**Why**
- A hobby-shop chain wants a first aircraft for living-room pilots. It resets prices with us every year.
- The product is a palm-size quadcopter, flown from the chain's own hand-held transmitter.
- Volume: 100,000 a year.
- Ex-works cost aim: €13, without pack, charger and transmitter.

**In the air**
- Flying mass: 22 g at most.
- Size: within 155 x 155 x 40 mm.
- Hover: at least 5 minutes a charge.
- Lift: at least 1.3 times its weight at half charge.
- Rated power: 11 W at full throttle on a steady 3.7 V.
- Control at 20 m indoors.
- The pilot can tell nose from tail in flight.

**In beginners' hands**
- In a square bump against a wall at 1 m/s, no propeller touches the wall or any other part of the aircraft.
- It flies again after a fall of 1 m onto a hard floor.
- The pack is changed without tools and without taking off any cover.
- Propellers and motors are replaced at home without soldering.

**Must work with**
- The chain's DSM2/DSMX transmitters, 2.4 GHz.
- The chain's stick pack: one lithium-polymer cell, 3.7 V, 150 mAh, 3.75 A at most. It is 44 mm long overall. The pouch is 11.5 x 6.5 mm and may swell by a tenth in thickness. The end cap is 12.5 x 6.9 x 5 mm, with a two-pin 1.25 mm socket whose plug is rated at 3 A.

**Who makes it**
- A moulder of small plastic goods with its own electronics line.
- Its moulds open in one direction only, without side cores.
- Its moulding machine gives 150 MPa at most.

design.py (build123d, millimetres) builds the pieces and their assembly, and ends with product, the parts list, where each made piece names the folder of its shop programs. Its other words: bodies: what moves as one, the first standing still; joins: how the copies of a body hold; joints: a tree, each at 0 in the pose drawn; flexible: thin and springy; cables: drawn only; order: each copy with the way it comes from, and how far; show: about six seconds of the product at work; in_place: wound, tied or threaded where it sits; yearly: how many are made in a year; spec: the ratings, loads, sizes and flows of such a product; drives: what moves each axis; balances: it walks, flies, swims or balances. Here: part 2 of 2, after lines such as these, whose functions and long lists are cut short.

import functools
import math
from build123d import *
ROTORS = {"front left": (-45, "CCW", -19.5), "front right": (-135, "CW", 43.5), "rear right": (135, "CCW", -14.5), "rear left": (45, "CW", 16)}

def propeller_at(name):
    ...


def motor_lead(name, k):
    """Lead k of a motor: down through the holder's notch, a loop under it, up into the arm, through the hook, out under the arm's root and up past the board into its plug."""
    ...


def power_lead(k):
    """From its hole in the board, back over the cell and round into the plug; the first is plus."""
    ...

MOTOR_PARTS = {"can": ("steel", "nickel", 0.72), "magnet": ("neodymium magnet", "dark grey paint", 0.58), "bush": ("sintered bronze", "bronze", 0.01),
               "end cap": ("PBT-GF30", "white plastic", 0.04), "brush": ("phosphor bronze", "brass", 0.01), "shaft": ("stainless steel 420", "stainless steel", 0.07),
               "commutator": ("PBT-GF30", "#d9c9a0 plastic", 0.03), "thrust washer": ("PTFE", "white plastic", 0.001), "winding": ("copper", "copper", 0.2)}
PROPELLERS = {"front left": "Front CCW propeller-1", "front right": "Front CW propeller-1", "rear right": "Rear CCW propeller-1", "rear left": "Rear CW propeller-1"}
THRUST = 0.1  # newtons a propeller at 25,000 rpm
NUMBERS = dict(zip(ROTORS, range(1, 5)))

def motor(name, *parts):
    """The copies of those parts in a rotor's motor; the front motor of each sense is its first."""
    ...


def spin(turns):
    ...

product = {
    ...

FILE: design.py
    # Rails: VBAT, 3.7 V from the battery, 3 A at most (1.2 A in hover, 2.5 A at full throttle), by the red and black lead to J5;
    #        BOOST, 3.2 V or more from the step-up converter U6 while VBAT is 2 V or more, 150 mA at most, for the regulator U4;
    #        +2V5, 2.5 V from U4, 150 mA at most (45 mA used), for controller U1, gyroscope and accelerometer U2 and the DSM2/DSMX radio U3.
    # Motors, 0.7 A each and 1.7 A at stall, each on its own pair of leads and a 2.5 A plug, switched by a 5 A low-side MOSFET with a flywheel diode and a shunt:
    #        front left Q1, J1, R21, red and blue; front right Q2, J2, R22, white and black; rear right Q3, J3, R23, red and blue; rear left Q4, J4, R24, white and black.
    # The gyroscope is on the board (I2C), and the antenna wire is soldered to J6. There are no brakes, encoders or fans.
    # The cell is a bare one, good for 3.75 A, on a 3 A plug, and the board guards both: U5 opens Q5 in minus within 10 ms above about 4 A, and below 2.4 V;
    #        the 3 A fuse F1 in plus takes a lasting overload.
    # Stop: pull-downs hold all four gates off unless U1 drives them, and the battery plug is the isolator.
    # U1 reads the four shunts and the cell. Its firmware has to level the craft, hold the motors to 2.5 A in all, cut a jammed one within 0.1 s (7 K in its winding),
    #        cut back once the cell with its sag added is down to 3.3 V, and stop the motors when the signal is lost; it is left out
    "cables": [*[motor_lead(name, k) for name in ROTORS for k in (0, 1)], power_lead(0), power_lead(1)],
    "order": [
        {"put": ["Frame-1"]},
        {"group": "board", "steps": [{"put": ["Control board-1"]}, {"put": [f"Motor socket-{n}" for n in NUMBERS.values()], "from": [0, 0, 1], "travel": 5},
                                     {"put": ["Antenna-1"], "from": [0, 0, -1], "travel": 5}, {"put": ["Lead relief-1"], "in_place": "poured"}]},
        {"put": ["@board"], "from": [0, 0, 1], "travel": 20},
        {"put": ["Board screw-1", "Board screw-2"], "from": [0, 0, 1], "travel": 10},
        # The flat plug of each motor drops through the collar ahead of it and out of the window on the notch's side.
        *[{"put": motor(name, *MOTOR_PARTS), "from": [0, 0, 1], "travel": 25} for name in ROTORS],
        {"put": [f"Motor plug-{n}" for n in NUMBERS.values()], "from": [0, 0, 1], "travel": 10},
        {"put": list(PROPELLERS.values()), "from": [0, 0, 1], "travel": 12},
        {"put": ["Canopy-1"], "from": [0, 0, 1], "travel": 20},
        {"put": ["Battery pouch-1", "Battery cap-1"], "from": [0, 1, 0], "travel": 50},
        {"put": ["Battery plug-1"], "from": [0, 1, 0], "travel": 8},
    ],
    "show": [
        {"light": True, "seconds": 0.4},
        {"move": spin((0.8, 0.8, 0.8, 0.8)), "seconds": 1.1, "steady": True},
        {"move": spin((3.7, 3.7, 3.7, 3.7)), "seconds": 1.5, "steady": True},
        {"move": spin((6.1, 6.1, 7.3, 7.3)), "seconds": 1.5, "steady": True},
        {"move": spin((9.7, 8.4, 10.9, 9.6)), "seconds": 1.5, "steady": True},
    ],
    "spec": {
        "grams": 17,
        "size": [140, 140, 33],
        "volts": 3.7,
        "watts": 11,  # at full throttle on a steady 3.7 V
        "loads": [{"on": copy, "newtons": THRUST, "way": [0, 0, 1], "at": list(propeller_at(name).position)} for name, copy in PROPELLERS.items()],
    },
}
